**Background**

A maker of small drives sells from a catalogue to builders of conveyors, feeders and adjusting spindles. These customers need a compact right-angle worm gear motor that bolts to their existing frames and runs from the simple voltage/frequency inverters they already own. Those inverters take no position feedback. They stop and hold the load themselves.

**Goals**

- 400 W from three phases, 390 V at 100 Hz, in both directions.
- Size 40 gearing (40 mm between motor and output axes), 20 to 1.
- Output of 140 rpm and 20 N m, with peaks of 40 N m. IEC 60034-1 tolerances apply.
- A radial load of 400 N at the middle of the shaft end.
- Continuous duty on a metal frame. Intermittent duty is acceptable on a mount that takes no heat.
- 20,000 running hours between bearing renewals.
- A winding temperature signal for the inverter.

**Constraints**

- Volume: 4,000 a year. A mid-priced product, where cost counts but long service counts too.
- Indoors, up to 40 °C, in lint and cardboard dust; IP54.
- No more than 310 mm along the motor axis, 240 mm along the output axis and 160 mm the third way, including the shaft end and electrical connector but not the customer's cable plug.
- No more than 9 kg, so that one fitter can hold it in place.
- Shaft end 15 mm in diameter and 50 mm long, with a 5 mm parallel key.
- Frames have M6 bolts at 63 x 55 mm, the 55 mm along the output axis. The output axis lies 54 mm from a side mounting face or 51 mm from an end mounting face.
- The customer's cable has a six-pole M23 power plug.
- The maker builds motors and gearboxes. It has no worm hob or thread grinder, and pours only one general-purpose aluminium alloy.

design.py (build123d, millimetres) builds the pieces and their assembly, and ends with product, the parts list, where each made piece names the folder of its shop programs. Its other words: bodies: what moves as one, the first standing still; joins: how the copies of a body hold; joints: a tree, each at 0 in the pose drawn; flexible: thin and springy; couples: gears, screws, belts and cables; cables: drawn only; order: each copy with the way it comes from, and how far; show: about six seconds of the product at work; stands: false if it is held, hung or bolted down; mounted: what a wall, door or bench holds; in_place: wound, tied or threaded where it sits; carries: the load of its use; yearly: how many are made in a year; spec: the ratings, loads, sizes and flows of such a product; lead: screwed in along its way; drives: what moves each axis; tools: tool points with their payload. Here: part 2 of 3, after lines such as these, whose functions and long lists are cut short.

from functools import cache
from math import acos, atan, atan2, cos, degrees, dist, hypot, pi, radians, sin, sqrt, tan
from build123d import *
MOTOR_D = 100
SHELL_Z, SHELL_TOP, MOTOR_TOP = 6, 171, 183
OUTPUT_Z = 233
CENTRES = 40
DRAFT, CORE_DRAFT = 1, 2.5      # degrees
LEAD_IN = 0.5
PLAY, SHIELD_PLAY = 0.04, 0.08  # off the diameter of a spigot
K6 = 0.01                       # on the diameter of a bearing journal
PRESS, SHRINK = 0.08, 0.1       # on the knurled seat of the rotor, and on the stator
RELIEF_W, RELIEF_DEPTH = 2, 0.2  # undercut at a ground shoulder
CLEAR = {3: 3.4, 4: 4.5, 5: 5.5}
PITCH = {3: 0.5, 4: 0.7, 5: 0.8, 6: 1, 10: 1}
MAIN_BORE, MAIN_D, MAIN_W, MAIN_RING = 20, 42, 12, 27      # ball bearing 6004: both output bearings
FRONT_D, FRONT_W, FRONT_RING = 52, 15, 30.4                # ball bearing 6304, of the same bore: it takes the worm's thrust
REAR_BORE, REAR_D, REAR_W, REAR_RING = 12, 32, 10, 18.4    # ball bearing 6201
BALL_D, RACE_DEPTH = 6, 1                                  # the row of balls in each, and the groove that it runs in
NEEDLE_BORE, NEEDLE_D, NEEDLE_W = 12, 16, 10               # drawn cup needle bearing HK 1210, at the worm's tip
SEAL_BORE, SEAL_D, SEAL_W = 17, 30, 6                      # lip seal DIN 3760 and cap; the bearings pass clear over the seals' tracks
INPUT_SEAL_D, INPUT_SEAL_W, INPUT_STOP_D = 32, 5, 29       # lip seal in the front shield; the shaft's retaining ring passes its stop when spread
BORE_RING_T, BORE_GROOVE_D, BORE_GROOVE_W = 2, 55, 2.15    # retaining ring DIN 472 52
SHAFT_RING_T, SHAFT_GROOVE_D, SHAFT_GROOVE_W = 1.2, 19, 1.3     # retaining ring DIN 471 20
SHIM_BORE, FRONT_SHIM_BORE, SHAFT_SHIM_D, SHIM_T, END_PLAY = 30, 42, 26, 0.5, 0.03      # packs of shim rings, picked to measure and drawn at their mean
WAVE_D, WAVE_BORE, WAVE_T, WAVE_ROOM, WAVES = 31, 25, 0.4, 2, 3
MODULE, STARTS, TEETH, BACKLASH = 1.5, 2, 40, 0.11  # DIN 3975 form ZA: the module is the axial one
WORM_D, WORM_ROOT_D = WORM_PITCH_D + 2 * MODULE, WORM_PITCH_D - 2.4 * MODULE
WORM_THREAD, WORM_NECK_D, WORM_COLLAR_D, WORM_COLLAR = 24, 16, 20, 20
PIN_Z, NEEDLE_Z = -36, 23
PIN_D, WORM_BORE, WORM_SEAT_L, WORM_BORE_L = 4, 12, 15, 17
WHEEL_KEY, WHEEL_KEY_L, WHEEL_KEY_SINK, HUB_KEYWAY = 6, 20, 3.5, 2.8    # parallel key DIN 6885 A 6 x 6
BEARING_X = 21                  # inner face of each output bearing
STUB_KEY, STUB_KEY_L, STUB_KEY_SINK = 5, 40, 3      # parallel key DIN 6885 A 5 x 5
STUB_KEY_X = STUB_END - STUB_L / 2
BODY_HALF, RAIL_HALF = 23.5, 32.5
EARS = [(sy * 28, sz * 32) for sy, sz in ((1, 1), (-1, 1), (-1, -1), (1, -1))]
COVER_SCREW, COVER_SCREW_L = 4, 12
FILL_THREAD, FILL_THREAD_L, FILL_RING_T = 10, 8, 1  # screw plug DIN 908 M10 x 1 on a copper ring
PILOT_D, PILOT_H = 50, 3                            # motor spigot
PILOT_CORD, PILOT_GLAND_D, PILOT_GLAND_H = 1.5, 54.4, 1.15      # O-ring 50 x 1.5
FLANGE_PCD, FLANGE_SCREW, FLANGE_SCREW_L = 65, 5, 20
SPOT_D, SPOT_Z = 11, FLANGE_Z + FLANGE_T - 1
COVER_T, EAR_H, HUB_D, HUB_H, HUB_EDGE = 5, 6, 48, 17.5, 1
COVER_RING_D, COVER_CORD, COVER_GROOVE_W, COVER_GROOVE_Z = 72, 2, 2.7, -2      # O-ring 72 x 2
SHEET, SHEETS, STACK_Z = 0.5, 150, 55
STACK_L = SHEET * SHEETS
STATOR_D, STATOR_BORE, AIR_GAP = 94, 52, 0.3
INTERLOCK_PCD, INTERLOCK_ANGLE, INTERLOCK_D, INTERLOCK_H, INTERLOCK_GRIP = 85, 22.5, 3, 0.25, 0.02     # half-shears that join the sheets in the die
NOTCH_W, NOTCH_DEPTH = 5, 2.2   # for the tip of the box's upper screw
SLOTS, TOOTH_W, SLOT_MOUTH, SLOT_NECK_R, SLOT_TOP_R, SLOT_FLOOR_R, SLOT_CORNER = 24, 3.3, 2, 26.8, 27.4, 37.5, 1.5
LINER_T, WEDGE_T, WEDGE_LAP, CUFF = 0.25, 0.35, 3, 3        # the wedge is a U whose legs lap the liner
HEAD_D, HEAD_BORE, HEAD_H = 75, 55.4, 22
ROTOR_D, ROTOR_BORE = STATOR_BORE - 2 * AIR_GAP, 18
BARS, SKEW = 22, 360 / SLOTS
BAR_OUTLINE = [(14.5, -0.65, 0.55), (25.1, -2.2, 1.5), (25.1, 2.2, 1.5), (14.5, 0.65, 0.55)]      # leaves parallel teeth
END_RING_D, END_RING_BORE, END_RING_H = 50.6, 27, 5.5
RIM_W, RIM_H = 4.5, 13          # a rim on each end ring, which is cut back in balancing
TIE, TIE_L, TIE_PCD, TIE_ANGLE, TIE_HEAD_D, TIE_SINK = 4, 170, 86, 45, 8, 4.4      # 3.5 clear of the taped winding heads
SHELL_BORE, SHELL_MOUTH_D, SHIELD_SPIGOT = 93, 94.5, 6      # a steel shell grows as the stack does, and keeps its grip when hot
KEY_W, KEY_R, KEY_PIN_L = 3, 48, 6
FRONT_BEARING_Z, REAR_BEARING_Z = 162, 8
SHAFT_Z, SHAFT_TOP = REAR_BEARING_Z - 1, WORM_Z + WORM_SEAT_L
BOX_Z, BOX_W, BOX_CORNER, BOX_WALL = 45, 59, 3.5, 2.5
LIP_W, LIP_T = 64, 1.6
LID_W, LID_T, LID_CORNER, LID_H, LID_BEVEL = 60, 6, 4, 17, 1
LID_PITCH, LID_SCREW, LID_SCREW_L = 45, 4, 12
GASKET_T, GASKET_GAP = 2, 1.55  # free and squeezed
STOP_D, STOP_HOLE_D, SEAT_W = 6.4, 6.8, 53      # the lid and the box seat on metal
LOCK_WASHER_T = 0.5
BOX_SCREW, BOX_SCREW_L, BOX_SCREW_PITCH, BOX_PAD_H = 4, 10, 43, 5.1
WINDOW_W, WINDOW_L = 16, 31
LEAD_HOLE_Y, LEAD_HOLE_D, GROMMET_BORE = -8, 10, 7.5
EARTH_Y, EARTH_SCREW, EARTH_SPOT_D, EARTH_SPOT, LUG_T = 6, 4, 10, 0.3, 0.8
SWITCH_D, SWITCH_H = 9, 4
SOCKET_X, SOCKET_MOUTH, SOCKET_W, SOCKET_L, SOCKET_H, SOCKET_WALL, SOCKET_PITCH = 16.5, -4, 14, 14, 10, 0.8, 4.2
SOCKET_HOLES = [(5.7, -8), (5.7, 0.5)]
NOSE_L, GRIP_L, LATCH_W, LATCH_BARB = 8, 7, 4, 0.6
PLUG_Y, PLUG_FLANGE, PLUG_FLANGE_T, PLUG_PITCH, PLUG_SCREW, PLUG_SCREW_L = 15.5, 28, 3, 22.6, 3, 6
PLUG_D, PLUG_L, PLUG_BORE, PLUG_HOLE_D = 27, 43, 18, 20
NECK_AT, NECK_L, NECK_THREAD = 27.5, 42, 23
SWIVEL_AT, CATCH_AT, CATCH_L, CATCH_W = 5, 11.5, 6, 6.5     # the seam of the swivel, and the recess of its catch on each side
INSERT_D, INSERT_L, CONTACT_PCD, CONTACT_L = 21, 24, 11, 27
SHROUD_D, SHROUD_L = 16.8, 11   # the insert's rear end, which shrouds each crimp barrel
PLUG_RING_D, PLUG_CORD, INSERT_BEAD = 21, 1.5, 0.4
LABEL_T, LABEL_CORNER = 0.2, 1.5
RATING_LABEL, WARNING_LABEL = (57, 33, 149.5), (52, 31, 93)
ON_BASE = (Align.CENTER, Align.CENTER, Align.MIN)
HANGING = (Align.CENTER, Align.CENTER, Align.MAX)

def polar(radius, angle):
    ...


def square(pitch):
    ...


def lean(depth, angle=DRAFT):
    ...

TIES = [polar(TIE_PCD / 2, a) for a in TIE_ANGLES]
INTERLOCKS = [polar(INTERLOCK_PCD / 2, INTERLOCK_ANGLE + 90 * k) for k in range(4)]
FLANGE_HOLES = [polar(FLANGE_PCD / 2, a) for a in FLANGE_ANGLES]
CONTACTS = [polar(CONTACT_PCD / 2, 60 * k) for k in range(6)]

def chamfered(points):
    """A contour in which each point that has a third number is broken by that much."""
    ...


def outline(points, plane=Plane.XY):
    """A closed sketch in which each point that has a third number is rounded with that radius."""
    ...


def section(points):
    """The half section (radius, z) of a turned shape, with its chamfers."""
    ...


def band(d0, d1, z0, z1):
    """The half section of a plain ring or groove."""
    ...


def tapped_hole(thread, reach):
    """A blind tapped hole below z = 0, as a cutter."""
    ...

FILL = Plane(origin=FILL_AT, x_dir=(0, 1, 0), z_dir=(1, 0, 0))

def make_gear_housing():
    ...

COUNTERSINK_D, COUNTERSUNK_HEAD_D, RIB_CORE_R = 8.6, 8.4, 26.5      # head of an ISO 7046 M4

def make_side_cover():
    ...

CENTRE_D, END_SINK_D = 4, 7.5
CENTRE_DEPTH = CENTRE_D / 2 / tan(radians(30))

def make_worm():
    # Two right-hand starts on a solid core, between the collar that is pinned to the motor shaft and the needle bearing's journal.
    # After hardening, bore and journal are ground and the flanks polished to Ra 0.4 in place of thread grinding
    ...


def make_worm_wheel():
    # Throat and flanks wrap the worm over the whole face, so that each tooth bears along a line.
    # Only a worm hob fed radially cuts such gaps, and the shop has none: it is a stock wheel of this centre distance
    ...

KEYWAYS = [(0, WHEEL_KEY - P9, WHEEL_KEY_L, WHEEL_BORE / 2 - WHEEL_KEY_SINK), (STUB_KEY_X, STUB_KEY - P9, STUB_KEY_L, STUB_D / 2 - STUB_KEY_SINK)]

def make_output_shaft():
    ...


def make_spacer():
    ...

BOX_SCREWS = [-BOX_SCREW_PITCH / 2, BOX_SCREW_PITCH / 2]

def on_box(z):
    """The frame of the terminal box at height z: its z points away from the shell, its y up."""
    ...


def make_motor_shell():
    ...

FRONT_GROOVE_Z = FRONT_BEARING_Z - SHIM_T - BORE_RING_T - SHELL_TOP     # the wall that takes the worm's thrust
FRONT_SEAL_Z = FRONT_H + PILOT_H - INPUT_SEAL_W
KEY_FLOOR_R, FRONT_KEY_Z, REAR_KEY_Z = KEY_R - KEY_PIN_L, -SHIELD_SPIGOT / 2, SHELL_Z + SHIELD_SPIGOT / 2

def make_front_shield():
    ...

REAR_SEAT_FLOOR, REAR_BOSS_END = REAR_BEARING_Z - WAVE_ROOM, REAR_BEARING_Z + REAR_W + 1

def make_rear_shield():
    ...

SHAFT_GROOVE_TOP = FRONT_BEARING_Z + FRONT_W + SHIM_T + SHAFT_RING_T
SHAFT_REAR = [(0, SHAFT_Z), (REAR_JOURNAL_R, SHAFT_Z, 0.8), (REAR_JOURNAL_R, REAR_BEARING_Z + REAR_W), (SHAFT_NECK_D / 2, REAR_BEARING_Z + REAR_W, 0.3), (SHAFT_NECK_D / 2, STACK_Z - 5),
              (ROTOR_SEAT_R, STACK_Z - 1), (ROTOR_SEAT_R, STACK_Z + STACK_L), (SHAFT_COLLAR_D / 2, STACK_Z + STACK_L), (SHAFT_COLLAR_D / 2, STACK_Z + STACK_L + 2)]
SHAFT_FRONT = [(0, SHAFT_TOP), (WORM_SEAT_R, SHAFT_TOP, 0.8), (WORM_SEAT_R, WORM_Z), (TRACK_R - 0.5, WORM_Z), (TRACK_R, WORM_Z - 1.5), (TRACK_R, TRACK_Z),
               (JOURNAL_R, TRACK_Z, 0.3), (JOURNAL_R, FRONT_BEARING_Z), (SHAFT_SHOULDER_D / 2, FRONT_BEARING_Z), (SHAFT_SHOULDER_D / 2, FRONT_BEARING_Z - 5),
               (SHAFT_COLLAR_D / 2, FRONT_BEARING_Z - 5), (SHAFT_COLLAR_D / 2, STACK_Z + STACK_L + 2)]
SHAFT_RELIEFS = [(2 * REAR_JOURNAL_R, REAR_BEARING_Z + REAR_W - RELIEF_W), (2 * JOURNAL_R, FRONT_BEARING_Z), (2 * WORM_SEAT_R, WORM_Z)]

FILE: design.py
def make_motor_shaft():
    # Its heights are measured from the rear face of the motor. The knurl on the rotor's seat is drawn plain
    with BuildPart() as shaft:
        revolve(section([*SHAFT_REAR[:-1], *SHAFT_FRONT[-2::-1]]), Axis.Z)
        for d, z in SHAFT_RELIEFS:
            revolve(band(d - 2 * RELIEF_DEPTH, d + 1, z, z + RELIEF_W), Axis.Z, mode=Mode.SUBTRACT)
        revolve(band(SHAFT_GROOVE_D, MAIN_BORE + 1, SHAFT_GROOVE_TOP - SHAFT_GROOVE_W, SHAFT_GROOVE_TOP), Axis.Z, mode=Mode.SUBTRACT)
        with Locations((0, 0, SHAFT_Z), Location((0, 0, SHAFT_TOP), (180, 0, 0))):
            Cone(CENTRE_D / 2, 0, CENTRE_DEPTH, align=ON_BASE, mode=Mode.SUBTRACT)
        with Locations((0, 0, OUTPUT_Z + PIN_Z)):
            Cylinder(PIN_D / 2, WORM_D, rotation=(0, 90, 0), mode=Mode.SUBTRACT)
    return shaft.part


SLOT_ANGLES = [360 / SLOTS * (k + 0.5) for k in range(SLOTS)]


def slot_half(radius, inset=0):
    """Half the width of a stator slot between its parallel teeth."""
    return radius * tan(pi / SLOTS) - (TOOTH_W / 2 + inset) / cos(pi / SLOTS)


def slot_wall(inset, top):
    """The wall of a slot from one side round its floor to the other, set in by so much."""
    floor = SLOT_FLOOR_R - inset
    return [(top, -slot_half(top, inset)), (floor, -slot_half(floor, inset), SLOT_CORNER - inset), (floor, slot_half(floor, inset), SLOT_CORNER - inset), (top, slot_half(top, inset))]


SLOT_OUTLINE = [(STATOR_BORE / 2 - 1, -SLOT_MOUTH / 2), (SLOT_NECK_R, -SLOT_MOUTH / 2), *slot_wall(0, SLOT_TOP_R), (SLOT_NECK_R, SLOT_MOUTH / 2), (STATOR_BORE / 2 - 1, SLOT_MOUTH / 2)]
LAP_R = SLOT_TOP_R + WEDGE_LAP
LINER_OUTLINE = [*slot_wall(0, SLOT_TOP_R), *slot_wall(LINER_T, SLOT_TOP_R)[::-1]]
WEDGE_INSIDE = [(r, side * slot_half(r, inset)) for side in (1, -1)
                for r, inset in [(LAP_R, LINER_T), (LAP_R, LINER_T + WEDGE_T), (SLOT_TOP_R + WEDGE_T, LINER_T + WEDGE_T)][::side]]
WEDGE_OUTLINE = [*WEDGE_INSIDE, *[(SLOT_TOP_R, side * slot_half(SLOT_TOP_R, LINER_T)) for side in (-1, 1)]]
COIL_OUTLINE = [*WEDGE_INSIDE, *slot_wall(LINER_T, LAP_R)[1:3]]


def make_stator_lamination():
    with BuildPart() as lamination:
        with BuildSketch():
            Circle((STATOR_D + SHRINK) / 2)
            Rectangle(KEY_R, KEY_W, align=(Align.MIN, Align.CENTER))
            with Locations((-STATOR_D / 2, 0)):
                RectangleRounded(2 * NOTCH_DEPTH, NOTCH_W, 0.5, mode=Mode.SUBTRACT)
            Circle(STATOR_BORE / 2, mode=Mode.SUBTRACT)
            slot = outline(SLOT_OUTLINE)
            with PolarLocations(0, SLOTS, start_angle=SLOT_ANGLES[0]):
                add(slot, mode=Mode.SUBTRACT)
            with Locations(*TIES):
                Circle(CLEAR[TIE] / 2, mode=Mode.SUBTRACT)
        extrude(amount=SHEET)
        with Locations(*INTERLOCKS):
            Cylinder(INTERLOCK_D / 2, INTERLOCK_H, align=ON_BASE, mode=Mode.SUBTRACT)
            with Locations((0, 0, SHEET)):
                Cylinder((INTERLOCK_D + INTERLOCK_GRIP) / 2, INTERLOCK_H, align=ON_BASE)
    return lamination.part


def make_slot_strip(points):
    """A liner or a wedge, which stands out of the stack by a cuff at each end."""
    with BuildPart() as strip:
        extrude(outline(points), STACK_L + 2 * CUFF, dir=(0, 0, 1))
    return strip.part


def make_winding():
    # Twelve coils of 96 turns, in star, with aramid sheets between the phases, laced and taped into two heads; these and the single wires are left out
    with BuildPart() as winding:
        for z0, z1 in ((-CUFF, -HEAD_H), (STACK_L + CUFF, STACK_L + HEAD_H)):
            revolve(outline([(HEAD_BORE / 2, z0), (HEAD_D / 2, z0), (HEAD_D / 2, z1, 3), (HEAD_BORE / 2, z1, 3)], Plane.XZ), Axis.Z)
        side = outline(COIL_OUTLINE)
        with BuildSketch(Plane.XY.offset(-CUFF)):
            with PolarLocations(0, SLOTS, start_angle=SLOT_ANGLES[0]):
                add(side)
        extrude(amount=STACK_L + 2 * CUFF)
    return winding.part


def make_rotor_lamination():
    # Drawn as skimmed. The shop turns single pieces, so the cast stack is skimmed before its shaft goes in and not on the journals
    with BuildPart() as lamination:
        with BuildSketch():
            Circle(ROTOR_D / 2)
            Circle(ROTOR_BORE / 2, mode=Mode.SUBTRACT)
            slot = outline(BAR_OUTLINE)
            with PolarLocations(0, BARS):
                add(slot, mode=Mode.SUBTRACT)
        extrude(amount=SHEET)
    return lamination.part


@cache
def cage_bar():
    return Solid.extrude_linear_with_rotation(outline(BAR_OUTLINE).face(), (0, 0, 0), (0, 0, STACK_L), SKEW)


RIM_R = END_RING_D / 2 - 0.5
END_RING = [(END_RING_BORE / 2, 0), (END_RING_D / 2, 0), (RIM_R, RIM_H, 0.8), (RIM_R - RIM_W, RIM_H, 0.8), (RIM_R - RIM_W - 0.3, END_RING_H, 1), (END_RING_BORE / 2 + 0.3, END_RING_H, 1)]


def make_cage():
    # Skewed bars and end rings, die-cast through the stack. The shop pours no pure aluminium, so the bars (29 mm2) and rings (100 mm2)
    # are sized for A380 at 0.075 uOhm m, and keep the speed within the tolerance of its rating
    bar = cage_bar()
    with BuildPart() as cage:
        for face, way in ((0, -1), (STACK_L, 1)):
            revolve(outline([(r, face + way * z, *radius) for r, z, *radius in END_RING], Plane.XZ), Axis.Z)
        with PolarLocations(0, BARS):
            add(bar)
    return cage.part


# ================================================================ Terminal box and labels

BOX_H = LID_H - GASKET_GAP
SADDLE_R = MOTOR_D / 2 + GASKET_GAP
ON_MOTOR = Location((0, 0, -MOTOR_D / 2), (90, 0, 0))
LID_SCREW_REACH, PLUG_SCREW_REACH = LID_SCREW_L - LID_T, PLUG_SCREW_L - PLUG_FLANGE_T
BOSS_CORE_PITCH, BOSS_CORE_TOP = LID_PITCH + 1, 5.5


def box_opening(plane):
    """The room in the box, between its four screw bosses."""
    with BuildSketch(plane) as sketch:
        Rectangle(BOX_W - 2 * BOX_WALL, BOX_W - 2 * BOX_WALL)
        with Locations(*square(LID_PITCH + 9)):
            RectangleRounded(19.4, 19.4, 5.2, mode=Mode.SUBTRACT)
        fillet([v for v in sketch.vertices() if max(abs(v.X), abs(v.Y)) > BOX_W / 2 - BOX_WALL - 0.01], 1.5)
    return sketch.sketch


@cache
def box_casting():
    """The terminal box as it leaves the die, which parts along the saddle."""
    deep = 14
    with BuildPart() as room:
        extrude(box_opening(Plane.XY.offset(BOX_H)), -BOX_H - deep, taper=1.5 * DRAFT)
        with Locations(ON_MOTOR):
            Cylinder(SADDLE_R + BOX_WALL, LIP_W, mode=Mode.SUBTRACT)
        with Locations(*[(0, y, BOX_PAD_H) for y in BOX_SCREWS]):
            Cone(4.6, 4.4, 3, align=HANGING, mode=Mode.SUBTRACT)
    with BuildPart() as casting:
        # lip round the saddle, then the walls
        with BuildSketch(Plane.XY.offset(-deep)):
            RectangleRounded(LIP_W, LIP_W, BOX_CORNER + 2)
        extrude(amount=BOX_H + deep, taper=DRAFT)
        with Locations(ON_MOTOR):
            Cylinder(SADDLE_R + LIP_T, 2 * LIP_W, mode=Mode.INTERSECT)
        with BuildSketch(Plane.XY.offset(-deep)):
            RectangleRounded(BOX_W + 2 * lean(BOX_H + deep), BOX_W + 2 * lean(BOX_H + deep), BOX_CORNER + lean(BOX_H + deep))
        extrude(amount=BOX_H + deep, taper=DRAFT)
        with Locations(ON_MOTOR):
            Cylinder(SADDLE_R, 2 * LIP_W, mode=Mode.SUBTRACT)
        add(room.part, mode=Mode.SUBTRACT)
        # seat on the shell inside the gasket, and stops for the lid
        with BuildPart():
            with BuildSketch(Plane.XY.offset(-deep)):
                RectangleRounded(SEAT_W - 0.6, SEAT_W - 0.6, 5)
            extrude(amount=deep + GASKET_T + 1, taper=-1.5 * DRAFT)
            with Locations(ON_MOTOR):
                Cylinder(SADDLE_R + 1, 2 * LIP_W, mode=Mode.INTERSECT)
                Cylinder(MOTOR_D / 2, 2 * LIP_W, mode=Mode.SUBTRACT)
        with Locations(*[(x, y, BOX_H) for x, y in square(LID_PITCH)]):
            Cone(STOP_D / 2, STOP_D / 2 - 0.1, GASKET_GAP, align=ON_BASE)
        # window for the leads and the earth screw, and cores in the bosses
        with BuildSketch(Plane.XY.offset(BOX_PAD_H + 1)):
            SlotOverall(WINDOW_L + 0.4, WINDOW_W + 0.4, rotation=90)
        extrude(amount=-8, taper=CORE_DRAFT, mode=Mode.SUBTRACT)
        with Locations(*[(x, y, LID_H) for x, y in square(LID_PITCH)]):
            Cone(1.2, 1.5, LID_SCREW_REACH + 1, align=HANGING, mode=Mode.SUBTRACT)
        with Locations(*[(x, y, BOSS_CORE_TOP) for x, y in square(BOSS_CORE_PITCH)]):
            Cone(3.6, 2.9, deep + 2, align=HANGING, mode=Mode.SUBTRACT)
    return casting.part


def make_terminal_box():
    with BuildPart() as box:
        add(box_casting())
        with Locations(*[(x, y, LID_H) for x, y in square(LID_PITCH)]):
            add(tapped_hole(LID_SCREW, LID_SCREW_REACH), mode=Mode.SUBTRACT)
        with Locations(*[(0, y, BOX_PAD_H) for y in BOX_SCREWS]):
            Hole(CLEAR[BOX_SCREW] / 2)
    return box.part


PLUG_HOLES = [(x, y + PLUG_Y) for x, y in square(PLUG_PITCH)]


def make_lid():
    with BuildPart() as lid:
        with BuildSketch():
            RectangleRounded(LID_W, LID_W, LID_CORNER)
            with Locations((0, PLUG_Y)):
                Circle(PLUG_HOLE_D / 2, mode=Mode.SUBTRACT)
        extrude(amount=LID_T)
        chamfer(lid.faces().sort_by(Axis.Z)[-1].outer_wire().edges(), LID_BEVEL)
        with Locations(*[(x, y, LID_T) for x, y in square(LID_PITCH)]):
            Hole(CLEAR[LID_SCREW] / 2)
        with Locations(*[(x, y, LID_T) for x, y in PLUG_HOLES]):
            add(tapped_hole(PLUG_SCREW, PLUG_SCREW_REACH), mode=Mode.SUBTRACT)      # blind, as they lie outside the O-ring
        with Locations(*[Location((x, y, 0), (180, 0, 0)) for x, y in SOCKET_HOLES]):
            add(tapped_hole(PLUG_SCREW, PLUG_SCREW_REACH), mode=Mode.SUBTRACT)      # for the socket
    return lid.part


GASKET_IN, GASKET_NOTCH = BOX_W / 2 - 3.2, (LID_PITCH - STOP_HOLE_D) / 2 - 3.2
LID_GASKET_OPENING = [(x * c - y * s, x * s + y * c, 1.5) for c, s in ((1, 0), (0, 1), (-1, 0), (0, -1))
                      for x, y in ((GASKET_IN, GASKET_NOTCH), (GASKET_NOTCH, GASKET_NOTCH), (GASKET_NOTCH, GASKET_IN))]


def make_lid_gasket():
    with BuildPart() as gasket:
        opening = outline(LID_GASKET_OPENING)
        with BuildSketch():
            RectangleRounded(BOX_W, BOX_W, BOX_CORNER)
            add(opening, mode=Mode.SUBTRACT)
            with Locations(*square(LID_PITCH)):
                Circle(STOP_HOLE_D / 2, mode=Mode.SUBTRACT)
        extrude(amount=GASKET_T)
    return gasket.part


def wrapped(width, height, thickness, corner):
    """A strip of that developed width laid round the shell; its middle touches the shell at the origin."""
    angle = degrees(width / (MOTOR_D / 2 + thickness / 2))
    motor = Axis((0, 0, -MOTOR_D / 2), (0, 1, 0))
    with BuildSketch(Plane.YZ) as edge:
        Rectangle(height, thickness, align=(Align.CENTER, Align.MIN))
    with BuildSketch() as waste:
        Rectangle(2 * corner, 2 * corner, align=Align.MIN)
        Circle(corner, mode=Mode.SUBTRACT)
    with BuildPart() as strip:
        revolve(edge.sketch.rotate(motor, -angle / 2), motor, angle)
        for turn, (x, y) in zip((0, 90, 180, 270), square(2)):
            spot = (Pos(Y=y * (height / 2 - corner)) * Rot(Z=turn) * waste.face()).rotate(motor, x * angle * (0.5 - corner / width))
            extrude(spot, 2 * thickness + 1, both=True, mode=Mode.SUBTRACT)
    return strip.part


SADDLE_GASKET_W, SADDLE_GASKET_L, SADDLE_GASKET_CORNER, SADDLE_BAND = 67, 63, 6, 4
SADDLE_OPENING = (SADDLE_GASKET_W - 2 * SADDLE_BAND, SADDLE_GASKET_L - 2 * SADDLE_BAND, SADDLE_GASKET_CORNER - SADDLE_BAND)


def make_saddle_gasket():
    strip = wrapped(SADDLE_GASKET_W, SADDLE_GASKET_L, GASKET_T, SADDLE_GASKET_CORNER)
    opening = wrapped(*SADDLE_OPENING[:2], GASKET_T, SADDLE_OPENING[2])
    with BuildPart() as gasket:
        add(strip)
        add(opening, mode=Mode.SUBTRACT)
    return gasket.part


def make_rating_label():
    return wrapped(*RATING_LABEL[:2], LABEL_T, LABEL_CORNER)


def make_warning_label():
    # Printed with the hot-surface sign, ISO 7010 W017
    return wrapped(*WARNING_LABEL[:2], LABEL_T, LABEL_CORNER)


# ================================================================ Bought parts

def make_inner_ring(bore, ring, width):
    with BuildPart() as part:
        revolve(section([(bore / 2, 0, 0.4), (ring / 2, 0), (ring / 2, width), (bore / 2, width, 0.4)]), Axis.Z)
        with Locations((0, 0, width / 2)):
            Torus((ring + BALL_D) / 2 - RACE_DEPTH, (BALL_D + PLAY) / 2, mode=Mode.SUBTRACT)
    return part.part


def make_outer_ring(d, ring, width):
    with BuildPart() as part:
        revolve(section([(ring / 2 + 0.25, 0), (d / 2, 0, LEAD_IN), (d / 2, width, LEAD_IN), (ring / 2 + 0.25, width)]), Axis.Z)
        with Locations((0, 0, width / 2)):
            Torus((ring + BALL_D) / 2 - RACE_DEPTH, BALL_D / 2)
    return part.part


def make_needle_bearing():
    """Cup and needles are drawn as one sleeve"""
    inside, cup = NEEDLE_BORE / 2 + K6, NEEDLE_D / 2
    with BuildPart() as bearing:
        revolve(section([(inside, 0, 0.3), (cup, 0, 0.3), (cup, NEEDLE_W, 0.3), (inside, NEEDLE_W, 0.3)]), Axis.Z)
    return bearing.part


def make_lip_seal(d, width):
    """Its back is at z = 0, and its lip points to the oil along +z."""
    r, lip = d / 2, SEAL_BORE / 2
    with BuildPart() as seal:
        revolve(section([(lip + 0.4, 0), (r, 0, LEAD_IN), (r, width, LEAD_IN), (r - 1.8, width), (r - 1.8, 1.8), (lip + 2, 1.8), (lip + 2.4, width - 1),
                         (lip + 0.8, width - 1), (lip - 0.15, width - 2.2), (lip - 0.15, width - 2.8), (lip + 0.8, 2)]), Axis.Z)
    return seal.part


def make_cap():
    r = SEAL_D / 2
    with BuildPart() as cap:
        revolve(section([(0, 0), (r, 0, LEAD_IN), (r, SEAL_W, LEAD_IN), (r - 1.8, SEAL_W), (r - 1.8, 1.8), (0, 1.8)]), Axis.Z)
    return cap.part


def make_o_ring(bore, cord):
    with BuildPart() as ring:
        Torus((bore + cord) / 2, cord / 2)
    return ring.part


def make_flat_ring(bore, d, thickness):
    with BuildPart() as ring:
        revolve(band(bore, d, 0, thickness), Axis.Z)
    return ring.part


def make_retaining_ring(groove, width, thickness):
    """Width is negative for a ring in a bore."""
    with BuildPart() as ring:
        with BuildSketch():
            Circle(max(groove / 2, groove / 2 + width))
            Circle(min(groove / 2, groove / 2 + width), mode=Mode.SUBTRACT)
            lugs = [polar(groove / 2 + width * 0.8, side * 200 / groove * 2) for side in (1, -1)]
            with Locations(*lugs):
                Circle(abs(width) * 0.7)
                Circle(abs(width) * 0.32, mode=Mode.SUBTRACT)
            Polygon((0, 0), polar(groove, -200 / groove), polar(groove, 200 / groove), align=None, mode=Mode.SUBTRACT)
        extrude(amount=thickness)
    return ring.part


def make_wave_spring():
    """3 high when free; drawn 0.1 into the shield and the bearing, which it presses apart with 75 N."""
    rise, steps = (WAVE_ROOM + 0.2 - WAVE_T) / 2, 12 * WAVES
    ribs = [Rot(Z=360 * k / steps) * Pos(Z=WAVE_ROOM / 2 + rise * cos(2 * pi * WAVES * k / steps)) * band(WAVE_BORE, WAVE_D, -WAVE_T / 2, WAVE_T / 2) for k in range(13)]
    with BuildPart() as wave:
        loft(ribs)
    with BuildPart() as spring:
        with PolarLocations(0, WAVES):
            add(wave.part)
    return spring.part


def make_key(width, length):
    with BuildPart() as key:
        with BuildSketch(Plane.YZ):
            SlotOverall(length, width, rotation=90)
        extrude(amount=width)
        chamfer(key.faces().filter_by(Axis.X).edges(), 0.25)
    return key.part


def make_spring_pin(d, length):
    """It lies along x, about its middle."""
    half = length / 2
    with BuildPart() as pin:
        revolve(outline(chamfered([(-half, 0.3 * d), (-half, d / 2, 0.1 * d), (half, d / 2, 0.1 * d), (half, 0.3 * d)])), Axis.X)
        Box(length, 0.4, d, align=ON_BASE, mode=Mode.SUBTRACT)
    return pin.part


def shank(d, length):
    return [(d / 2, 0), (d / 2, -length, 0.1 * d), (0, -length)]


def make_cap_screw(d, length):
    head, socket = {4: (7, 3), 5: (8.5, 4)}[d]
    with BuildPart() as screw:
        revolve(section([(0, d), (head / 2, d, 0.1 * d), (head / 2, 0), *shank(d, length)]), Axis.Z)
        with BuildSketch(Plane.XY.offset(d)):
            RegularPolygon(socket / 2, 6, major_radius=False)
        extrude(amount=-0.55 * d, mode=Mode.SUBTRACT)
    return screw.part


def make_oil_plug():
    with BuildPart() as plug:
        revolve(section([(0, 3), (7, 3, 0.3), (7, 0), *shank(FILL_THREAD, FILL_THREAD_L)]), Axis.Z)
        with BuildSketch(Plane.XY.offset(3)):
            RegularPolygon(2.5, 6, major_radius=False)
        extrude(amount=-5, mode=Mode.SUBTRACT)
    return plug.part


def make_countersunk_screw(d, length):
    head = COUNTERSUNK_HEAD_D / 2
    with BuildPart() as screw:
        revolve(section([(0, 0), (head, 0), (d / 2, d / 2 - head), *shank(d, length)[1:]]), Axis.Z)
        with BuildSketch():
            Rectangle(1.1 * d, 0.22 * d)
            Rectangle(0.22 * d, 1.1 * d)
        extrude(amount=-0.45 * d, mode=Mode.SUBTRACT)
    return screw.part


def make_pan_screw(d, length):
    head, height = {3: (5.6, 2.4), 4: (8, 3.1)}[d]
    with BuildPart() as screw:
        revolve(outline([(0, height), (head / 2, height, 0.55 * height), (head / 2, 0), *chamfered(shank(d, length))], Plane.XZ), Axis.Z)
        with BuildSketch(Plane.XY.offset(height)):
            Rectangle(d, 0.22 * d)
            Rectangle(0.22 * d, d)
        extrude(amount=-0.6 * height, mode=Mode.SUBTRACT)
    return screw.part


NECK = Plane(origin=(0, 0, NECK_AT), x_dir=(1, 0, 0), z_dir=(0, 1, 0))
INSERT_Z = NECK_L - INSERT_L
CONTACT_Z = NECK_L - 1 - CONTACT_L


def make_receptacle():
    """An M23 x 1 elbow on a 28 mm square flange; z = 0 lies on the lid."""
    thread = NECK_THREAD / 2
    with BuildPart() as neck:
        revolve(section([(0, 0), (12, 0), (12, 20), (13, 21), (13, 24.5), (12.5, 25), (12.5, 33), (thread - 0.6, 34), (thread - 0.6, 35), (thread, 35.5),
                         (thread, NECK_L, LEAD_IN), (0, NECK_L)]), Axis.Z)
    with BuildPart() as body:
        with BuildSketch():
            RectangleRounded(PLUG_FLANGE, PLUG_FLANGE, 2.7)
        extrude(amount=PLUG_FLANGE_T)
        revolve(outline([(0, -2), (PLUG_HOLE_D / 2 - 0.2, -2), (PLUG_HOLE_D / 2 - 0.2, 1), (PLUG_D / 2, 1), (PLUG_D / 2, PLUG_L, 1.5), (0, PLUG_L)], Plane.XZ), Axis.Z)
        revolve(band(PLUG_D - 0.8, PLUG_D + 0.2, SWIVEL_AT, SWIVEL_AT + 0.6), Axis.Z, mode=Mode.SUBTRACT)
        with Locations(*[(side * PLUG_D / 2, 0, CATCH_AT) for side in (1, -1)]):
            Box(2.4, CATCH_W, CATCH_L, mode=Mode.SUBTRACT)
        with Locations(*[(x, y, PLUG_FLANGE_T) for x, y in square(PLUG_PITCH)]):
            Cone(3.8, 2.4, 20, align=ON_BASE, mode=Mode.SUBTRACT)
            Hole(1.6, 4)
        with Locations(NECK):
            add(neck.part)
            Cylinder(PLUG_BORE / 2 - 0.5, NECK_L, align=ON_BASE, mode=Mode.SUBTRACT)
            with Locations((0, 0, INSERT_Z)):
                Cylinder(INSERT_D / 2, INSERT_L, align=ON_BASE, mode=Mode.SUBTRACT)
                Cylinder(INSERT_D / 2 + INSERT_BEAD, 2, align=ON_BASE, mode=Mode.SUBTRACT)
        Hole(PLUG_BORE / 2, PLUG_L - 4)
        revolve(band(PLUG_RING_D, PLUG_RING_D + 4.2, 0, 0.77 * PLUG_CORD), Axis.Z, mode=Mode.SUBTRACT)
    return body.part


def make_receptacle_insert():
    r = INSERT_D / 2
    with BuildPart() as insert:
        revolve(section([(0, -SHROUD_L), (SHROUD_D / 2, -SHROUD_L), (SHROUD_D / 2, 0), (r, 0), (r + INSERT_BEAD, 1.5), (r + INSERT_BEAD, 2), (r, 2),
                         (r, INSERT_L), (r - 1.2, INSERT_L), (r - 1.2, INSERT_L - 11), (0, INSERT_L - 11)]), Axis.Z)
        with Locations(*CONTACTS):
            Hole(1.5)
        with Locations((0, r - 1.5, INSERT_L / 2)):
            Box(2, 2, INSERT_L)     # polarising key
    return insert.part


def make_contact():
    with BuildPart() as contact:
        revolve(outline([(0, 0), (1.5, 0), (1.5, CONTACT_L - 10), (1, CONTACT_L - 10), (1, CONTACT_L, 0.8), (0, CONTACT_L)], Plane.XZ), Axis.Z)
    return contact.part


NOSE_W, NOSE_H = SOCKET_W - 2 * SOCKET_WALL, SOCKET_H - 2 * SOCKET_WALL
FROM_MOUTH, TO_MOUTH = (Align.CENTER, Align.MIN, Align.CENTER), (Align.CENTER, Align.MAX, Align.CENTER)


def nose_outline(play):
    """The section of the plug's nose, which one cut corner keys."""
    w, h = NOSE_W / 2 - play, NOSE_H / 2 - play
    return outline(chamfered([(w, h, 2), (-w, h), (-w, -h), (w, -h)]), Plane.XZ)


def make_socket():
    """Its origin is the middle of its mouth, which looks to -y; its top and its ear lie on the lid."""
    holes = [(x - SOCKET_X, y - SOCKET_MOUTH) for x, y in SOCKET_HOLES]
    with BuildPart() as socket:
        Box(SOCKET_W, SOCKET_L, SOCKET_H, align=FROM_MOUTH)
        with BuildSketch(Plane.XY.offset(SOCKET_H / 2)):
            with Locations(((holes[0][0] + holes[1][0]) / 2, (holes[0][1] + holes[1][1]) / 2)):
                Rectangle(-2 * holes[0][0] - SOCKET_W, dist(*holes) + 7)
            with Locations(*holes):
                Circle(CLEAR[PLUG_SCREW] / 2, mode=Mode.SUBTRACT)
        extrude(amount=-PLUG_FLANGE_T)
        extrude(nose_outline(0), NOSE_L, dir=(0, 1, 0), mode=Mode.SUBTRACT)
        extrude(outline([(2, -SOCKET_H / 2), (5, -SOCKET_H / 2), (5, -SOCKET_H / 2 - LATCH_BARB - 0.2)], Plane.YZ), LATCH_W / 2, both=True)
    return socket.part


def make_winding_plug():
    """In the socket's frame, with its latch behind the socket's ramp."""
    under = -SOCKET_H / 2 - 0.2
    arm = under - LATCH_BARB - 0.1
    latch = [(-GRIP_L, -NOSE_H / 2), (-GRIP_L, arm - 0.9), (7.5, arm - 0.9), (7.5, arm), (6, under), (5.05, under), (5.05, arm), (2 - GRIP_L, arm), (2 - GRIP_L, -NOSE_H / 2)]
    with BuildPart() as plug:
        Box(NOSE_W, GRIP_L, NOSE_H, align=TO_MOUTH)
        extrude(nose_outline(0.05), NOSE_L, dir=(0, 1, 0))
        extrude(outline(latch, Plane.YZ), LATCH_W / 2, both=True)
    return plug.part


def make_grommet():
    r, bore, wall = LEAD_HOLE_D / 2, GROMMET_BORE / 2, (MOTOR_D - SHELL_BORE) / 2 + 0.5
    with BuildPart() as grommet:
        revolve(section([(bore, 1.5, 0.4), (r + 2, 1.5, 0.4), (r + 2, 0), (r + 0.05, 0), (r + 0.05, -wall), (r + 0.8, -wall), (r - 0.3, -wall - 1.5), (bore, -wall - 1.5, 0.4)]), Axis.Z)
    return grommet.part


LUG_REACH, LUG_H = 6.5, 8


def make_earth_lug():
    """A ring lug whose crimp barrel is bent up."""
    with BuildPart() as lug:
        with BuildSketch():
            Circle(4)
            Rectangle(3, LUG_REACH, align=(Align.CENTER, Align.MIN))
            Circle(2.15, mode=Mode.SUBTRACT)
        extrude(amount=LUG_T)
        with Locations((0, LUG_REACH, 0.4)):
            Cylinder(1.7, LUG_H - 0.4, align=ON_BASE)
    return lug.part


def make_thermal_switch():
    with BuildPart() as switch:
        revolve(outline([(0, 0), (SWITCH_D / 2, 0), (SWITCH_D / 2, -SWITCH_H, 1), (0, -SWITCH_H)], Plane.XZ), Axis.Z)
    return switch.part


# ================================================================ Assembly

OUTPUT = Plane(origin=(0, -CENTRES, OUTPUT_Z), x_dir=(0, -1, 0), z_dir=(1, 0, 0)).location
SIDES = [OUTPUT, OUTPUT * Rot(Y=180)]       # the shaft's side and the cap's side
BOX = on_box(BOX_Z).location
PLUG = BOX * Pos(0, PLUG_Y, LID_H + LID_T)
SOCKET = BOX * Pos(SOCKET_X, SOCKET_MOUTH, LID_H - SOCKET_H / 2)
GEARBOX = Pos(0, -CENTRES, OUTPUT_Z)
ROTOR_TURN = Rot(Z=90)
FLIP = Rot(X=180)
SWITCH_AT = (-(HEAD_D + HEAD_BORE) / 4, 0, STACK_Z - HEAD_H)

if __name__ == "__main__":
    cover, shim = make_side_cover(), make_flat_ring(SHIM_BORE, MAIN_D - 0.2, SHIM_T)
    stator_sheet, rotor_sheet = make_stator_lamination(), make_rotor_lamination()
    liner, wedge, contact = make_slot_strip(LINER_OUTLINE), make_slot_strip(WEDGE_OUTLINE), make_contact()
    inner, outer = make_inner_ring(MAIN_BORE, MAIN_RING, MAIN_W), make_outer_ring(MAIN_D, MAIN_RING, MAIN_W)
    main_bearings = [side * Pos(Z=BEARING_X) for side in SIDES]
    cover_ring, washer = make_o_ring(COVER_RING_D, COVER_CORD), make_flat_ring(5.3, 10, 1)
    cover_screw, flange_screw = make_countersunk_screw(COVER_SCREW, COVER_SCREW_L), make_cap_screw(FLANGE_SCREW, FLANGE_SCREW_L)
    tie_screw, box_screw = make_cap_screw(TIE, TIE_L), make_pan_screw(BOX_SCREW, BOX_SCREW_L)
    lock_washer, key_pin = make_flat_ring(4.3, 8, LOCK_WASHER_T), make_spring_pin(KEY_W, KEY_PIN_L)
    lid_screw, plug_screw = make_pan_screw(LID_SCREW, LID_SCREW_L), make_pan_screw(PLUG_SCREW, PLUG_SCREW_L)
    assembly = Compound(children=[
        GEARBOX * make_gear_housing(),  # Gear housing-1
        Pos(Z=OUTPUT_Z + NEEDLE_Z) * make_needle_bearing(),  # Needle bearing-1
        GEARBOX * FILL.location * make_flat_ring(FILL_THREAD + 0.2, 13.5, FILL_RING_T),  # Oil plug ring-1
        GEARBOX * FILL.location * Pos(Z=FILL_RING_T) * make_oil_plug(),  # Oil plug-1
        *[side * Pos(Z=BODY_HALF) * cover for side in SIDES],  # Side cover
        *[side * Pos(Z=BODY_HALF + COVER_GROOVE_Z - COVER_GROOVE_W / 2) * cover_ring for side in SIDES],  # Cover O-ring
        *[side * Pos(x, y, BODY_HALF + EAR_H - (COUNTERSINK_D - COUNTERSUNK_HEAD_D) / 2) * cover_screw for side in SIDES for x, y in EARS],  # Cover screw
        *[side * Pos(Z=BEARING_X + MAIN_W + END_PLAY) * shim for side in SIDES],  # Shim
        Pos(Z=FRONT_BEARING_Z - SHIM_T) * make_flat_ring(FRONT_SHIM_BORE, FRONT_D - 0.2, SHIM_T),  # Bore shim-1
        Pos(Z=FRONT_BEARING_Z + FRONT_W) * make_flat_ring(MAIN_BORE + 0.1, SHAFT_SHIM_D, SHIM_T),  # Shaft shim-1
        Pos(Z=FRONT_BEARING_Z) * make_inner_ring(MAIN_BORE, FRONT_RING, FRONT_W),  # Bearing 6304 inner ring-1
        Pos(Z=FRONT_BEARING_Z) * make_outer_ring(FRONT_D, FRONT_RING, FRONT_W),  # Bearing 6304 outer ring-1
        *[place * inner for place in main_bearings],  # Bearing 6004 inner ring
        *[place * outer for place in main_bearings],  # Bearing 6004 outer ring
        OUTPUT * make_output_shaft(),  # Output shaft-1
        OUTPUT * make_worm_wheel(),  # Worm wheel-1
        OUTPUT * Pos(Z=-BEARING_X) * make_spacer(),  # Spacer-1
        OUTPUT * Pos(X=KEYWAYS[0][3]) * make_key(WHEEL_KEY, WHEEL_KEY_L),  # Wheel key-1

        OUTPUT * Pos(KEYWAYS[1][3], 0, STUB_KEY_X) * make_key(STUB_KEY, STUB_KEY_L),  # Output key-1
        Pos(Z=SHELL_TOP + FRONT_SEAL_Z) * make_lip_seal(INPUT_SEAL_D, INPUT_SEAL_W),  # Input lip seal-1
        SIDES[0] * Pos(Z=BODY_HALF + HUB_H) * FLIP * make_lip_seal(SEAL_D, SEAL_W),  # Lip seal-1
        SIDES[1] * Pos(Z=BODY_HALF + HUB_H) * FLIP * make_cap(),  # Blanking cap-1
        Pos(Z=MOTOR_TOP + PILOT_GLAND_H / 2) * make_o_ring(PILOT_D, PILOT_CORD),  # Flange O-ring-1
        *[Pos(x, y, OUTPUT_Z + SPOT_Z) * washer for x, y in FLANGE_HOLES],  # Flange washer
        *[Pos(x, y, OUTPUT_Z + SPOT_Z + 1) * flange_screw for x, y in FLANGE_HOLES],  # Flange screw
        Pos(Z=SHELL_Z) * make_motor_shell(),  # Motor shell-1
        Pos(Z=SHELL_TOP) * make_front_shield(),  # Front shield-1
        Location() * make_rear_shield(),  # Rear shield-1
        *[Pos(KEY_R - KEY_PIN_L / 2, 0, z) * key_pin for z in (SHELL_TOP + FRONT_KEY_Z, REAR_KEY_Z)],  # Shield pin
        *[Pos(x, y, TIE_SINK) * FLIP * tie_screw for x, y in TIES],  # Tie screw
        *[Pos(Z=STACK_Z + k * SHEET) * stator_sheet for k in range(SHEETS)],  # Stator lamination
        *[Rot(Z=a) * Pos(Z=STACK_Z - CUFF) * liner for a in SLOT_ANGLES],  # Slot liner
        *[Rot(Z=a) * Pos(Z=STACK_Z - CUFF) * wedge for a in SLOT_ANGLES],  # Slot wedge
        Pos(Z=STACK_Z) * make_winding(),  # Stator winding-1
        Pos(SWITCH_AT) * make_thermal_switch(),  # Thermal switch-1
        ROTOR_TURN * make_motor_shaft(),  # Motor shaft-1
        *[Pos(Z=STACK_Z + k * SHEET) * Rot(Z=SKEW * (k + 0.5) / SHEETS) * rotor_sheet for k in range(SHEETS)],  # Rotor lamination
        Pos(Z=STACK_Z) * make_cage(),  # Rotor cage-1
        ROTOR_TURN * Pos(Z=OUTPUT_Z) * make_worm(),  # Worm-1
        ROTOR_TURN * Pos(Z=OUTPUT_Z + PIN_Z) * make_spring_pin(PIN_D, WORM_COLLAR_D),  # Worm pin-1
        Pos(Z=REAR_BEARING_Z) * make_inner_ring(REAR_BORE, REAR_RING, REAR_W),  # Bearing 6201 inner ring-1
        Pos(Z=REAR_BEARING_Z) * make_outer_ring(REAR_D, REAR_RING, REAR_W),  # Bearing 6201 outer ring-1
        Pos(Z=REAR_SEAT_FLOOR) * make_wave_spring(),  # Wave spring-1
        Pos(Z=SHELL_TOP + FRONT_GROOVE_Z) * make_retaining_ring(BORE_GROOVE_D, -4.4, BORE_RING_T),  # Bore retaining ring-1
        Pos(Z=SHAFT_GROOVE_TOP - SHAFT_RING_T) * make_retaining_ring(SHAFT_GROOVE_D, 2.6, SHAFT_RING_T),  # Shaft retaining ring-1
        BOX * make_terminal_box(),  # Terminal box-1
        BOX * make_saddle_gasket(),  # Saddle gasket-1
        *[BOX * Pos(0, y, z) * lock_washer for y, z in [*[(y, BOX_PAD_H) for y in BOX_SCREWS], (EARTH_Y, LUG_T - EARTH_SPOT)]],  # Lock washer
        *[BOX * Pos(0, y, BOX_PAD_H + LOCK_WASHER_T) * box_screw for y in BOX_SCREWS],  # Box screw
        BOX * Pos(Y=LEAD_HOLE_Y) * make_grommet(),  # Grommet-1
        BOX * Pos(0, EARTH_Y, -EARTH_SPOT) * make_earth_lug(),  # Earth lug-1
        BOX * Pos(0, EARTH_Y, LUG_T + LOCK_WASHER_T - EARTH_SPOT) * make_pan_screw(EARTH_SCREW, 6),  # Earth screw-1
        BOX * Pos(Z=BOX_H + (GASKET_GAP - GASKET_T) / 2) * make_lid_gasket(),  # Lid gasket-1
        BOX * Pos(Z=LID_H) * make_lid(),  # Lid-1
        *[BOX * Pos(x, y, LID_H + LID_T) * lid_screw for x, y in square(LID_PITCH)],  # Lid screw
        SOCKET * make_socket(),  # Lid socket-1
        SOCKET * make_winding_plug(),  # Winding plug-1
        *[BOX * Pos(x, y, LID_H - PLUG_FLANGE_T) * FLIP * plug_screw for x, y in SOCKET_HOLES],  # Socket screw
        PLUG * make_receptacle(),  # Receptacle-1
        PLUG * NECK.location * Pos(Z=INSERT_Z) * make_receptacle_insert(),  # Receptacle insert-1
        *[PLUG * NECK.location * Pos(x, y, CONTACT_Z) * contact for x, y in CONTACTS],  # Contact
        PLUG * Pos(Z=0.385 * PLUG_CORD) * make_o_ring(PLUG_RING_D, PLUG_CORD),  # Receptacle O-ring-1
        *[PLUG * Pos(x, y, PLUG_FLANGE_T) * plug_screw for x, y in square(PLUG_PITCH)],  # Receptacle screw
        on_box(RATING_LABEL[2]).location * make_rating_label(),  # Rating label-1
        on_box(WARNING_LABEL[2]).location * make_warning_label(),  # Warning label-1
    ])


def copies(name, count):
    return [f"{name}-{k + 1}" for k in range(count)]


def put(names, way, travel):
    return {"put": [names] if isinstance(names, str) else names, "from": list(way), "travel": travel}


def in_box(x, y, z):
    """A point of the terminal box's frame in the product's."""
    return [-MOTOR_D / 2 - z, -x, BOX_Z + y]


UP, DOWN, RIGHT, LEFT, AHEAD = (0, 0, 1), (0, 0, -1), (1, 0, 0), (-1, 0, 0), (0, -1, 0)
STATOR_SHEETS, ROTOR_SHEETS = copies("Stator lamination", SHEETS), copies("Rotor lamination", SHEETS)
LINERS, WEDGES = copies("Slot liner", SLOTS), copies("Slot wedge", SLOTS)
PLUG_Z, NECK_X = BOX_Z + PLUG_Y, in_box(0, 0, LID_H + LID_T + NECK_AT)[0]
RATIO = TEETH // STARTS


def way_in_box(x, y, z):
    return [-z, -x, y]


def way_in_socket(column, row, y):
    """Where a lead enters the plug or leaves the socket: three columns across, row -1 toward the motor and 1 toward the lid."""
    return SOCKET_X + column * SOCKET_PITCH, y, LID_H - SOCKET_H / 2 + row * SOCKET_PITCH / 2


def lead(start, across, up, column, row, d, colour):
    """A wire from its start through the grommet, and round a loop that lets the lid be lifted, to the plug."""
    x, y, z = way_in_socket(column, row, SOCKET_MOUTH - GRIP_L)
    lane, level = 2 * (column + 1), 11 + row
    return {"d": d, "finish": colour + " plastic", "through": [
        *start,
        ["frame", in_box(across, LEAD_HOLE_Y + up, -5), LEFT],
        ["frame", in_box(across, LEAD_HOLE_Y + up, 2), LEFT],
        ["frame", in_box(lane - 6, 1, level), way_in_box(-0.3, 1, 0)],
        ["frame", in_box(-12, 6.5 + lane, level), way_in_box(-1, 0, 0)],
        ["frame", in_box(-18 - lane, 0, level), DOWN],
        ["frame", in_box(-7, y - 5.5 - lane, level), way_in_box(1, 0, 0)],
        ["frame", in_box(x - 5.5 - lane, y - 5.5 - lane, z), way_in_box(1, 0, 0)],
        ["frame", in_box(x, y, z), UP]]}


def to_contact(number):
    """The way through the lid and round the elbow to the contact of that number."""
    x, y = CONTACTS[number - 1]
    rise = PLUG_Y - 0.9 * y
    return [["frame", in_box(x, rise, LID_H + LID_T - 2), LEFT],
            ["frame", in_box(x, PLUG_Y - 2.5 - 0.6 * y, LID_H + LID_T + NECK_AT - 8 - y), LEFT],
            ["frame", [NECK_X + y, -x, PLUG_Z + INSERT_Z - SHROUD_L], UP],
            ["frame", [NECK_X + y, -x, PLUG_Z + CONTACT_Z], UP]]


def tail(column, row, number, d, colour):
    """A wire from the socket to the contact of that number."""
    x, y, z = way_in_socket(column, row, SOCKET_MOUTH + SOCKET_L)
    return {"d": d, "finish": colour + " plastic", "through": [
        ["frame", in_box(x, y, z), UP],
        ["frame", in_box(x - 5.5, y + 5.5 + column, z), way_in_box(-1, 0, 0)],
        *to_contact(number)]}


def on_winding(across, up):
    return [["frame", in_box(across, LEAD_HOLE_Y + up, (HEAD_D - MOTOR_D) / 2), LEFT]]


def on_switch(across):
    return [["frame", [SWITCH_AT[0] - SWITCH_D / 2 + 0.3, -across, SWITCH_AT[2] - SWITCH_H / 2], [-1, 0, 0.3]]]


ALUMINIUM = {"material": "aluminium A380", "finish": "aluminium"}
product = {
    "name": "Worm gear motor, size 40, 400 W",
    "yearly": 4000,
    "pieces": {
        "Gear housing": {"folder": "gear_housing", **ALUMINIUM},
        "Side cover": {"folder": "side_cover", **ALUMINIUM},
        "Worm": {"folder": "worm", "material": "case-hardening steel 16MnCr5", "finish": "steel"},
        "Output shaft": {"folder": "output_shaft", "material": "steel C45", "finish": "steel"},
        "Spacer": {"folder": "spacer", "material": "free-cutting steel 11SMnPb30", "finish": "steel"},
        "Motor shell": {"folder": "motor_shell", "material": "structural steel S355", "finish": "black paint"},
        "Front shield": {"folder": "front_shield", **ALUMINIUM},
        "Rear shield": {"folder": "rear_shield", **ALUMINIUM},
        "Motor shaft": {"folder": "motor_shaft", "material": "steel C45", "finish": "steel"},
        "Stator lamination": {"folder": "stator_lamination", "material": "electrical steel M400-50A", "finish": "steel"},
        "Rotor lamination": {"folder": "rotor_lamination", "material": "electrical steel M400-50A", "finish": "steel"},
        "Rotor cage": {"folder": "rotor_cage", **ALUMINIUM},
        "Terminal box": {"folder": "terminal_box", "material": "aluminium A380", "finish": "black paint"},
        "Lid": {"folder": "lid", "material": "aluminium 5052-H32", "finish": "aluminium"},
        "Lid gasket": {"folder": "lid_gasket", "material": "silicone", "finish": "black rubber"},
        "Saddle gasket": {"folder": "saddle_gasket", "material": "silicone", "finish": "black rubber"},
        "Rating label": {"folder": "rating_label", "material": "PET", "finish": "#cfc8c0 plastic"},
        "Warning label": {"folder": "warning_label", "material": "PET", "finish": "#cfc8c0 plastic"},
        "Worm wheel": {"bought": "worm wheel DIN 3975 for centre distance 40, module 1.5, 40 teeth, for a right-hand two-start worm, worm-hobbed CuSn12, bore 22 H7 with keyway",
                       "material": "phosphor bronze", "finish": "bronze"},
        "Slot liner": {"bought": "creased slot liner, aramid-polyester laminate NMN 0.25, class F 155 C", "material": "aramid paper", "finish": "white plastic", "grams": 0.5},
        "Slot wedge": {"bought": "U-formed slot closure, aramid-polyester laminate NMN 0.35, class F 155 C", "material": "aramid paper", "finish": "white plastic", "grams": 0.3},
        "Stator winding": {"bought": "enamelled copper wire 0.5 grade 2, wound as a three-phase four-pole stator winding 390 V 1.23 A 400 W, 10.6 ohms a phase, class F, "
                                     "with aramid phase separators, glass-taped heads and impregnating resin", "material": "copper", "finish": "copper", "grams": 675},
        "Thermal switch": {"bought": "thermal switch 150 C, normally closed, 250 V 2.5 A", "finish": "white plastic", "grams": 2},
        # Balls, cage and shields are drawn as part of the outer ring
        "Bearing 6004 inner ring": {"bought": "BEARING 6004"},
        "Bearing 6004 outer ring": {"bought": "BEARING 6004"},
        # The motor's two bearings are 2Z/C3, filled for life with a polyurea grease for 150 C.
        "Bearing 6304 inner ring": {"bought": "BEARING 6304"},
        "Bearing 6304 outer ring": {"bought": "BEARING 6304"},
        "Bearing 6201 inner ring": {"bought": "BEARING 6201"},
        "Bearing 6201 outer ring": {"bought": "BEARING 6201"},
        "Needle bearing": {"bought": "drawn cup needle roller bearing HK 1210, 12 x 16 x 10", "material": "bearing steel 100Cr6", "finish": "steel", "grams": 4.6},
        "Oil plug": {"bought": "screw plug DIN 908 M10 x 1", "material": "free-cutting steel 11SMnPb30", "finish": "zinc steel",
                     "threads": [{"male": True, "d": FILL_THREAD, "pitch": PITCH[FILL_THREAD], "from": [0, 0, 0], "to": [0, 0, -FILL_THREAD_L]}]},
        "Oil plug ring": {"bought": "sealing washer DIN 7603 A 10 x 13.5 x 1", "material": "copper", "finish": "copper"},
        "Lip seal": {"bought": "radial shaft seal DIN 3760 A 17 x 30 x 6 FKM", "material": "rubber FKM", "finish": "black rubber", "grams": 6},
        "Input lip seal": {"bought": "radial shaft seal DIN 3760 A 17 x 32 x 5 FKM", "material": "rubber FKM", "finish": "black rubber", "grams": 6},
        "Blanking cap": {"bought": "sealing cap 30 x 6, FKM-coated steel", "material": "rubber FKM", "finish": "black rubber", "grams": 6},
        "Cover O-ring": {"bought": f"ORING {COVER_RING_D}x{COVER_CORD}", "material": "rubber FKM"},
        "Flange O-ring": {"bought": "ORING 50x1.5", "material": "rubber FKM"},
        "Receptacle O-ring": {"bought": "ORING 21x1.5", "material": "rubber FKM"},
        "Shim": {"bought": "shim rings DIN 988 30 x 42, a pack of 0.1 to 1 in steps of 0.05", "material": "spring steel", "finish": "steel"},
        "Bore shim": {"bought": "shim rings DIN 988 42 x 52, a pack of 0.1 to 1 in steps of 0.05", "material": "spring steel", "finish": "steel"},
        "Shaft shim": {"bought": "shim rings 20 x 26, a pack of 0.1 to 1 in steps of 0.05", "material": "spring steel", "finish": "steel"},
        "Wave spring": {"bought": "wave spring washer 25 x 31 x 0.4 for bearing 6201, free height 3, 75 N at 2", "material": "spring steel", "finish": "blackened steel", "flexible": True},
        "Bore retaining ring": {"bought": "retaining ring (circlip) DIN 472 52 x 2", "material": "spring steel", "finish": "blackened steel", "flexible": True},
        "Shaft retaining ring": {"bought": "retaining ring (circlip) DIN 471 20 x 1.2", "material": "spring steel", "finish": "blackened steel", "flexible": True},
        "Wheel key": {"bought": "parallel key DIN 6885 A 6 x 6 x 20", "material": "steel C45", "finish": "steel"},
        "Output key": {"bought": "parallel key DIN 6885 A 5 x 5 x 40", "material": "steel C45", "finish": "steel"},
        "Worm pin": {"bought": "spring pin ISO 8752 4 x 20", "material": "spring steel", "finish": "blackened steel"},
        "Shield pin": {"bought": "spring pin ISO 8752 3 x 6", "material": "spring steel", "finish": "blackened steel"},
        "Cover screw": {"bought": f"countersunk screw with cross recess and locking patch, ISO 7046 M{COVER_SCREW} x {COVER_SCREW_L}, 8.8", "material": "bolt steel 23MnB4", "finish": "zinc steel",
                        "threads": [{"male": True, "d": COVER_SCREW, "pitch": PITCH[COVER_SCREW], "from": [0, 0, -3], "to": [0, 0, -COVER_SCREW_L]}]},
        # Flange, lid, socket and receptacle screws go in with medium thread-locker.
        "Flange screw": {"bought": f"ISO4762 M{FLANGE_SCREW}x{FLANGE_SCREW_L}", "finish": "zinc steel"},
        "Flange washer": {"bought": f"ISO7089 M{FLANGE_SCREW}"},
        "Tie screw": {"bought": f"motor tie bolt M{TIE} x {TIE_L}, socket head, with locking patch, 10.9", "material": "bolt steel 23MnB4", "finish": "zinc steel",
                      "threads": [{"male": True, "d": TIE, "pitch": PITCH[TIE], "from": [0, 0, 20 - TIE_L], "to": [0, 0, -TIE_L]}]},
        "Box screw": {"bought": f"ISO7045 M{BOX_SCREW}x{BOX_SCREW_L}"},
        "Earth screw": {"bought": f"ISO7045 M{EARTH_SCREW}x6"},
        "Lock washer": {"bought": "serrated lock washer DIN 6798 A 4.3", "material": "spring steel", "finish": "zinc steel"},
        "Lid screw": {"bought": f"ISO7045 M{LID_SCREW}x{LID_SCREW_L}"},
        "Receptacle screw": {"bought": f"ISO7045 M{PLUG_SCREW}x{PLUG_SCREW_L}"},
        "Socket screw": {"bought": f"ISO7045 M{PLUG_SCREW}x{PLUG_SCREW_L}"},
        "Lid socket": {"bought": "keyed crimp socket with mounting ear, 2 x 3 ways, pitch 4.2, 600 V 9 A, 150 C", "material": "PPS-GF40", "finish": "black plastic", "grams": 3},
        "Winding plug": {"bought": "keyed crimp plug with latch, 2 x 3 ways, pitch 4.2, 600 V 9 A, 150 C", "material": "PPS-GF40", "finish": "black plastic", "grams": 3},
        "Earth lug": {"bought": "ring terminal DIN 46234 4-1", "material": "copper", "finish": "tin", "grams": 1},
        "Grommet": {"bought": "silicone grommet 7.5 x 10 for a 4 mm wall", "material": "silicone", "finish": "black rubber", "grams": 1},
        "Receptacle": {"bought": "M23 swivelling angled power connector, 6 pins, 630 V 28 A", "material": "zinc", "finish": "zinc", "grams": 105},
        "Receptacle insert": {"bought": "M23 swivelling angled power connector, 6 pins, 630 V 28 A", "material": "PA6-GF30 V0", "finish": "#4a8fd0 plastic", "grams": 7},
        "Contact": {"bought": "M23 swivelling angled power connector, 6 pins, 630 V 28 A", "material": "brass C360", "finish": "nickel", "grams": 1.3},
    },
    "bodies": {
        "frame": ["Gear housing-1"],
        "rotor": ["Motor shaft-1", *ROTOR_SHEETS, "Rotor cage-1", "Worm-1", "Worm pin-1", "Bearing 6304 inner ring-1", "Bearing 6201 inner ring-1", "Shaft retaining ring-1", "Shaft shim-1"],
        "output": ["Output shaft-1", "Worm wheel-1", "Spacer-1", "Wheel key-1", "Output key-1", "Bearing 6004 inner ring-1", "Bearing 6004 inner ring-2"],
    },
    "joins": [
        *[[sheet, "Motor shell-1", "press"] for sheet in STATOR_SHEETS],
        *[[sheet, next_sheet, "press"] for sheet, next_sheet in zip(STATOR_SHEETS, STATOR_SHEETS[1:])],
        *[[strip, "Stator winding-1", "glue"] for strip in LINERS + WEDGES],
        *[[strip, sheet, "glue"] for strip in LINERS for sheet in (STATOR_SHEETS[0], STATOR_SHEETS[-1])],
        ["Stator winding-1", "Thermal switch-1", "glue"],
        *[[sheet, "Motor shaft-1", "press"] for sheet in ROTOR_SHEETS],
        *[["Rotor cage-1", sheet, "overmould"] for sheet in ROTOR_SHEETS],
        ["Bearing 6304 inner ring-1", "Motor shaft-1", "press"],
        ["Bearing 6201 inner ring-1", "Motor shaft-1", "press"],
        ["Shaft retaining ring-1", "Motor shaft-1", "snap"],
        ["Bore retaining ring-1", "Front shield-1", "snap"],
        ["Shield pin-1", "Front shield-1", "press"],
        ["Shield pin-2", "Rear shield-1", "press"],
        ["Needle bearing-1", "Gear housing-1", "press"],
        ["Worm-1", "Motor shaft-1", "press"],
        ["Worm pin-1", "Motor shaft-1", "press"],
        ["Worm pin-1", "Worm-1", "press"],
        ["Worm wheel-1", "Output shaft-1", "press"],
        ["Wheel key-1", "Output shaft-1", "press"],
        ["Output key-1", "Output shaft-1", "press"],
        ["Bearing 6004 inner ring-1", "Output shaft-1", "press"],
        ["Bearing 6004 inner ring-2", "Output shaft-1", "press"],
        ["Input lip seal-1", "Front shield-1", "press"],
        ["Lip seal-1", "Side cover-1", "press"],
        ["Blanking cap-1", "Side cover-2", "press"],
        ["Grommet-1", "Motor shell-1", "snap"],
        ["Winding plug-1", "Lid socket-1", "snap"],
        ["Rating label-1", "Motor shell-1", "glue"],
        ["Warning label-1", "Motor shell-1", "glue"],
    ],
    "joints": [
        {"name": "output", "type": "hinge", "on": "frame", "moves": "output", "at": [0, -CENTRES, OUTPUT_Z], "axis": [1, 0, 0]},
        {"name": "rotor", "type": "hinge", "on": "frame", "moves": "rotor", "at": [0, 0, FRONT_BEARING_Z], "axis": [0, 0, 1]},
    ],
    "couples": [{"follows": "rotor", "drive": "output", "ratio": -RATIO, "between": ["Worm-1", "Worm wheel-1"]}],
    # A cage induction motor: 1.36 N m at 2,800 rpm, through 20 to 1 at 75 % efficiency. The inverter limits the peak; the worm doesn't lock itself.
    # Without a fan, that rating is continuous only with the feet bolted to a metal frame that takes the gearbox's 100 W;
    # on a mount that takes no heat it is for duty S3 40 %. The thermal switch guards the winding in both cases.
    "drives": [{"joint": "output", "by": ["Stator winding-1", "Rotor cage-1"], "rated": 20, "peak": 40, "speed": 840, "brake": False}],
    # The payload is the radial load that the shaft end may carry.
    "tools": [{"on": "Output shaft-1", "at": [STUB_KEY_X, -CENTRES, OUTPUT_Z], "payload_kg": 40}],
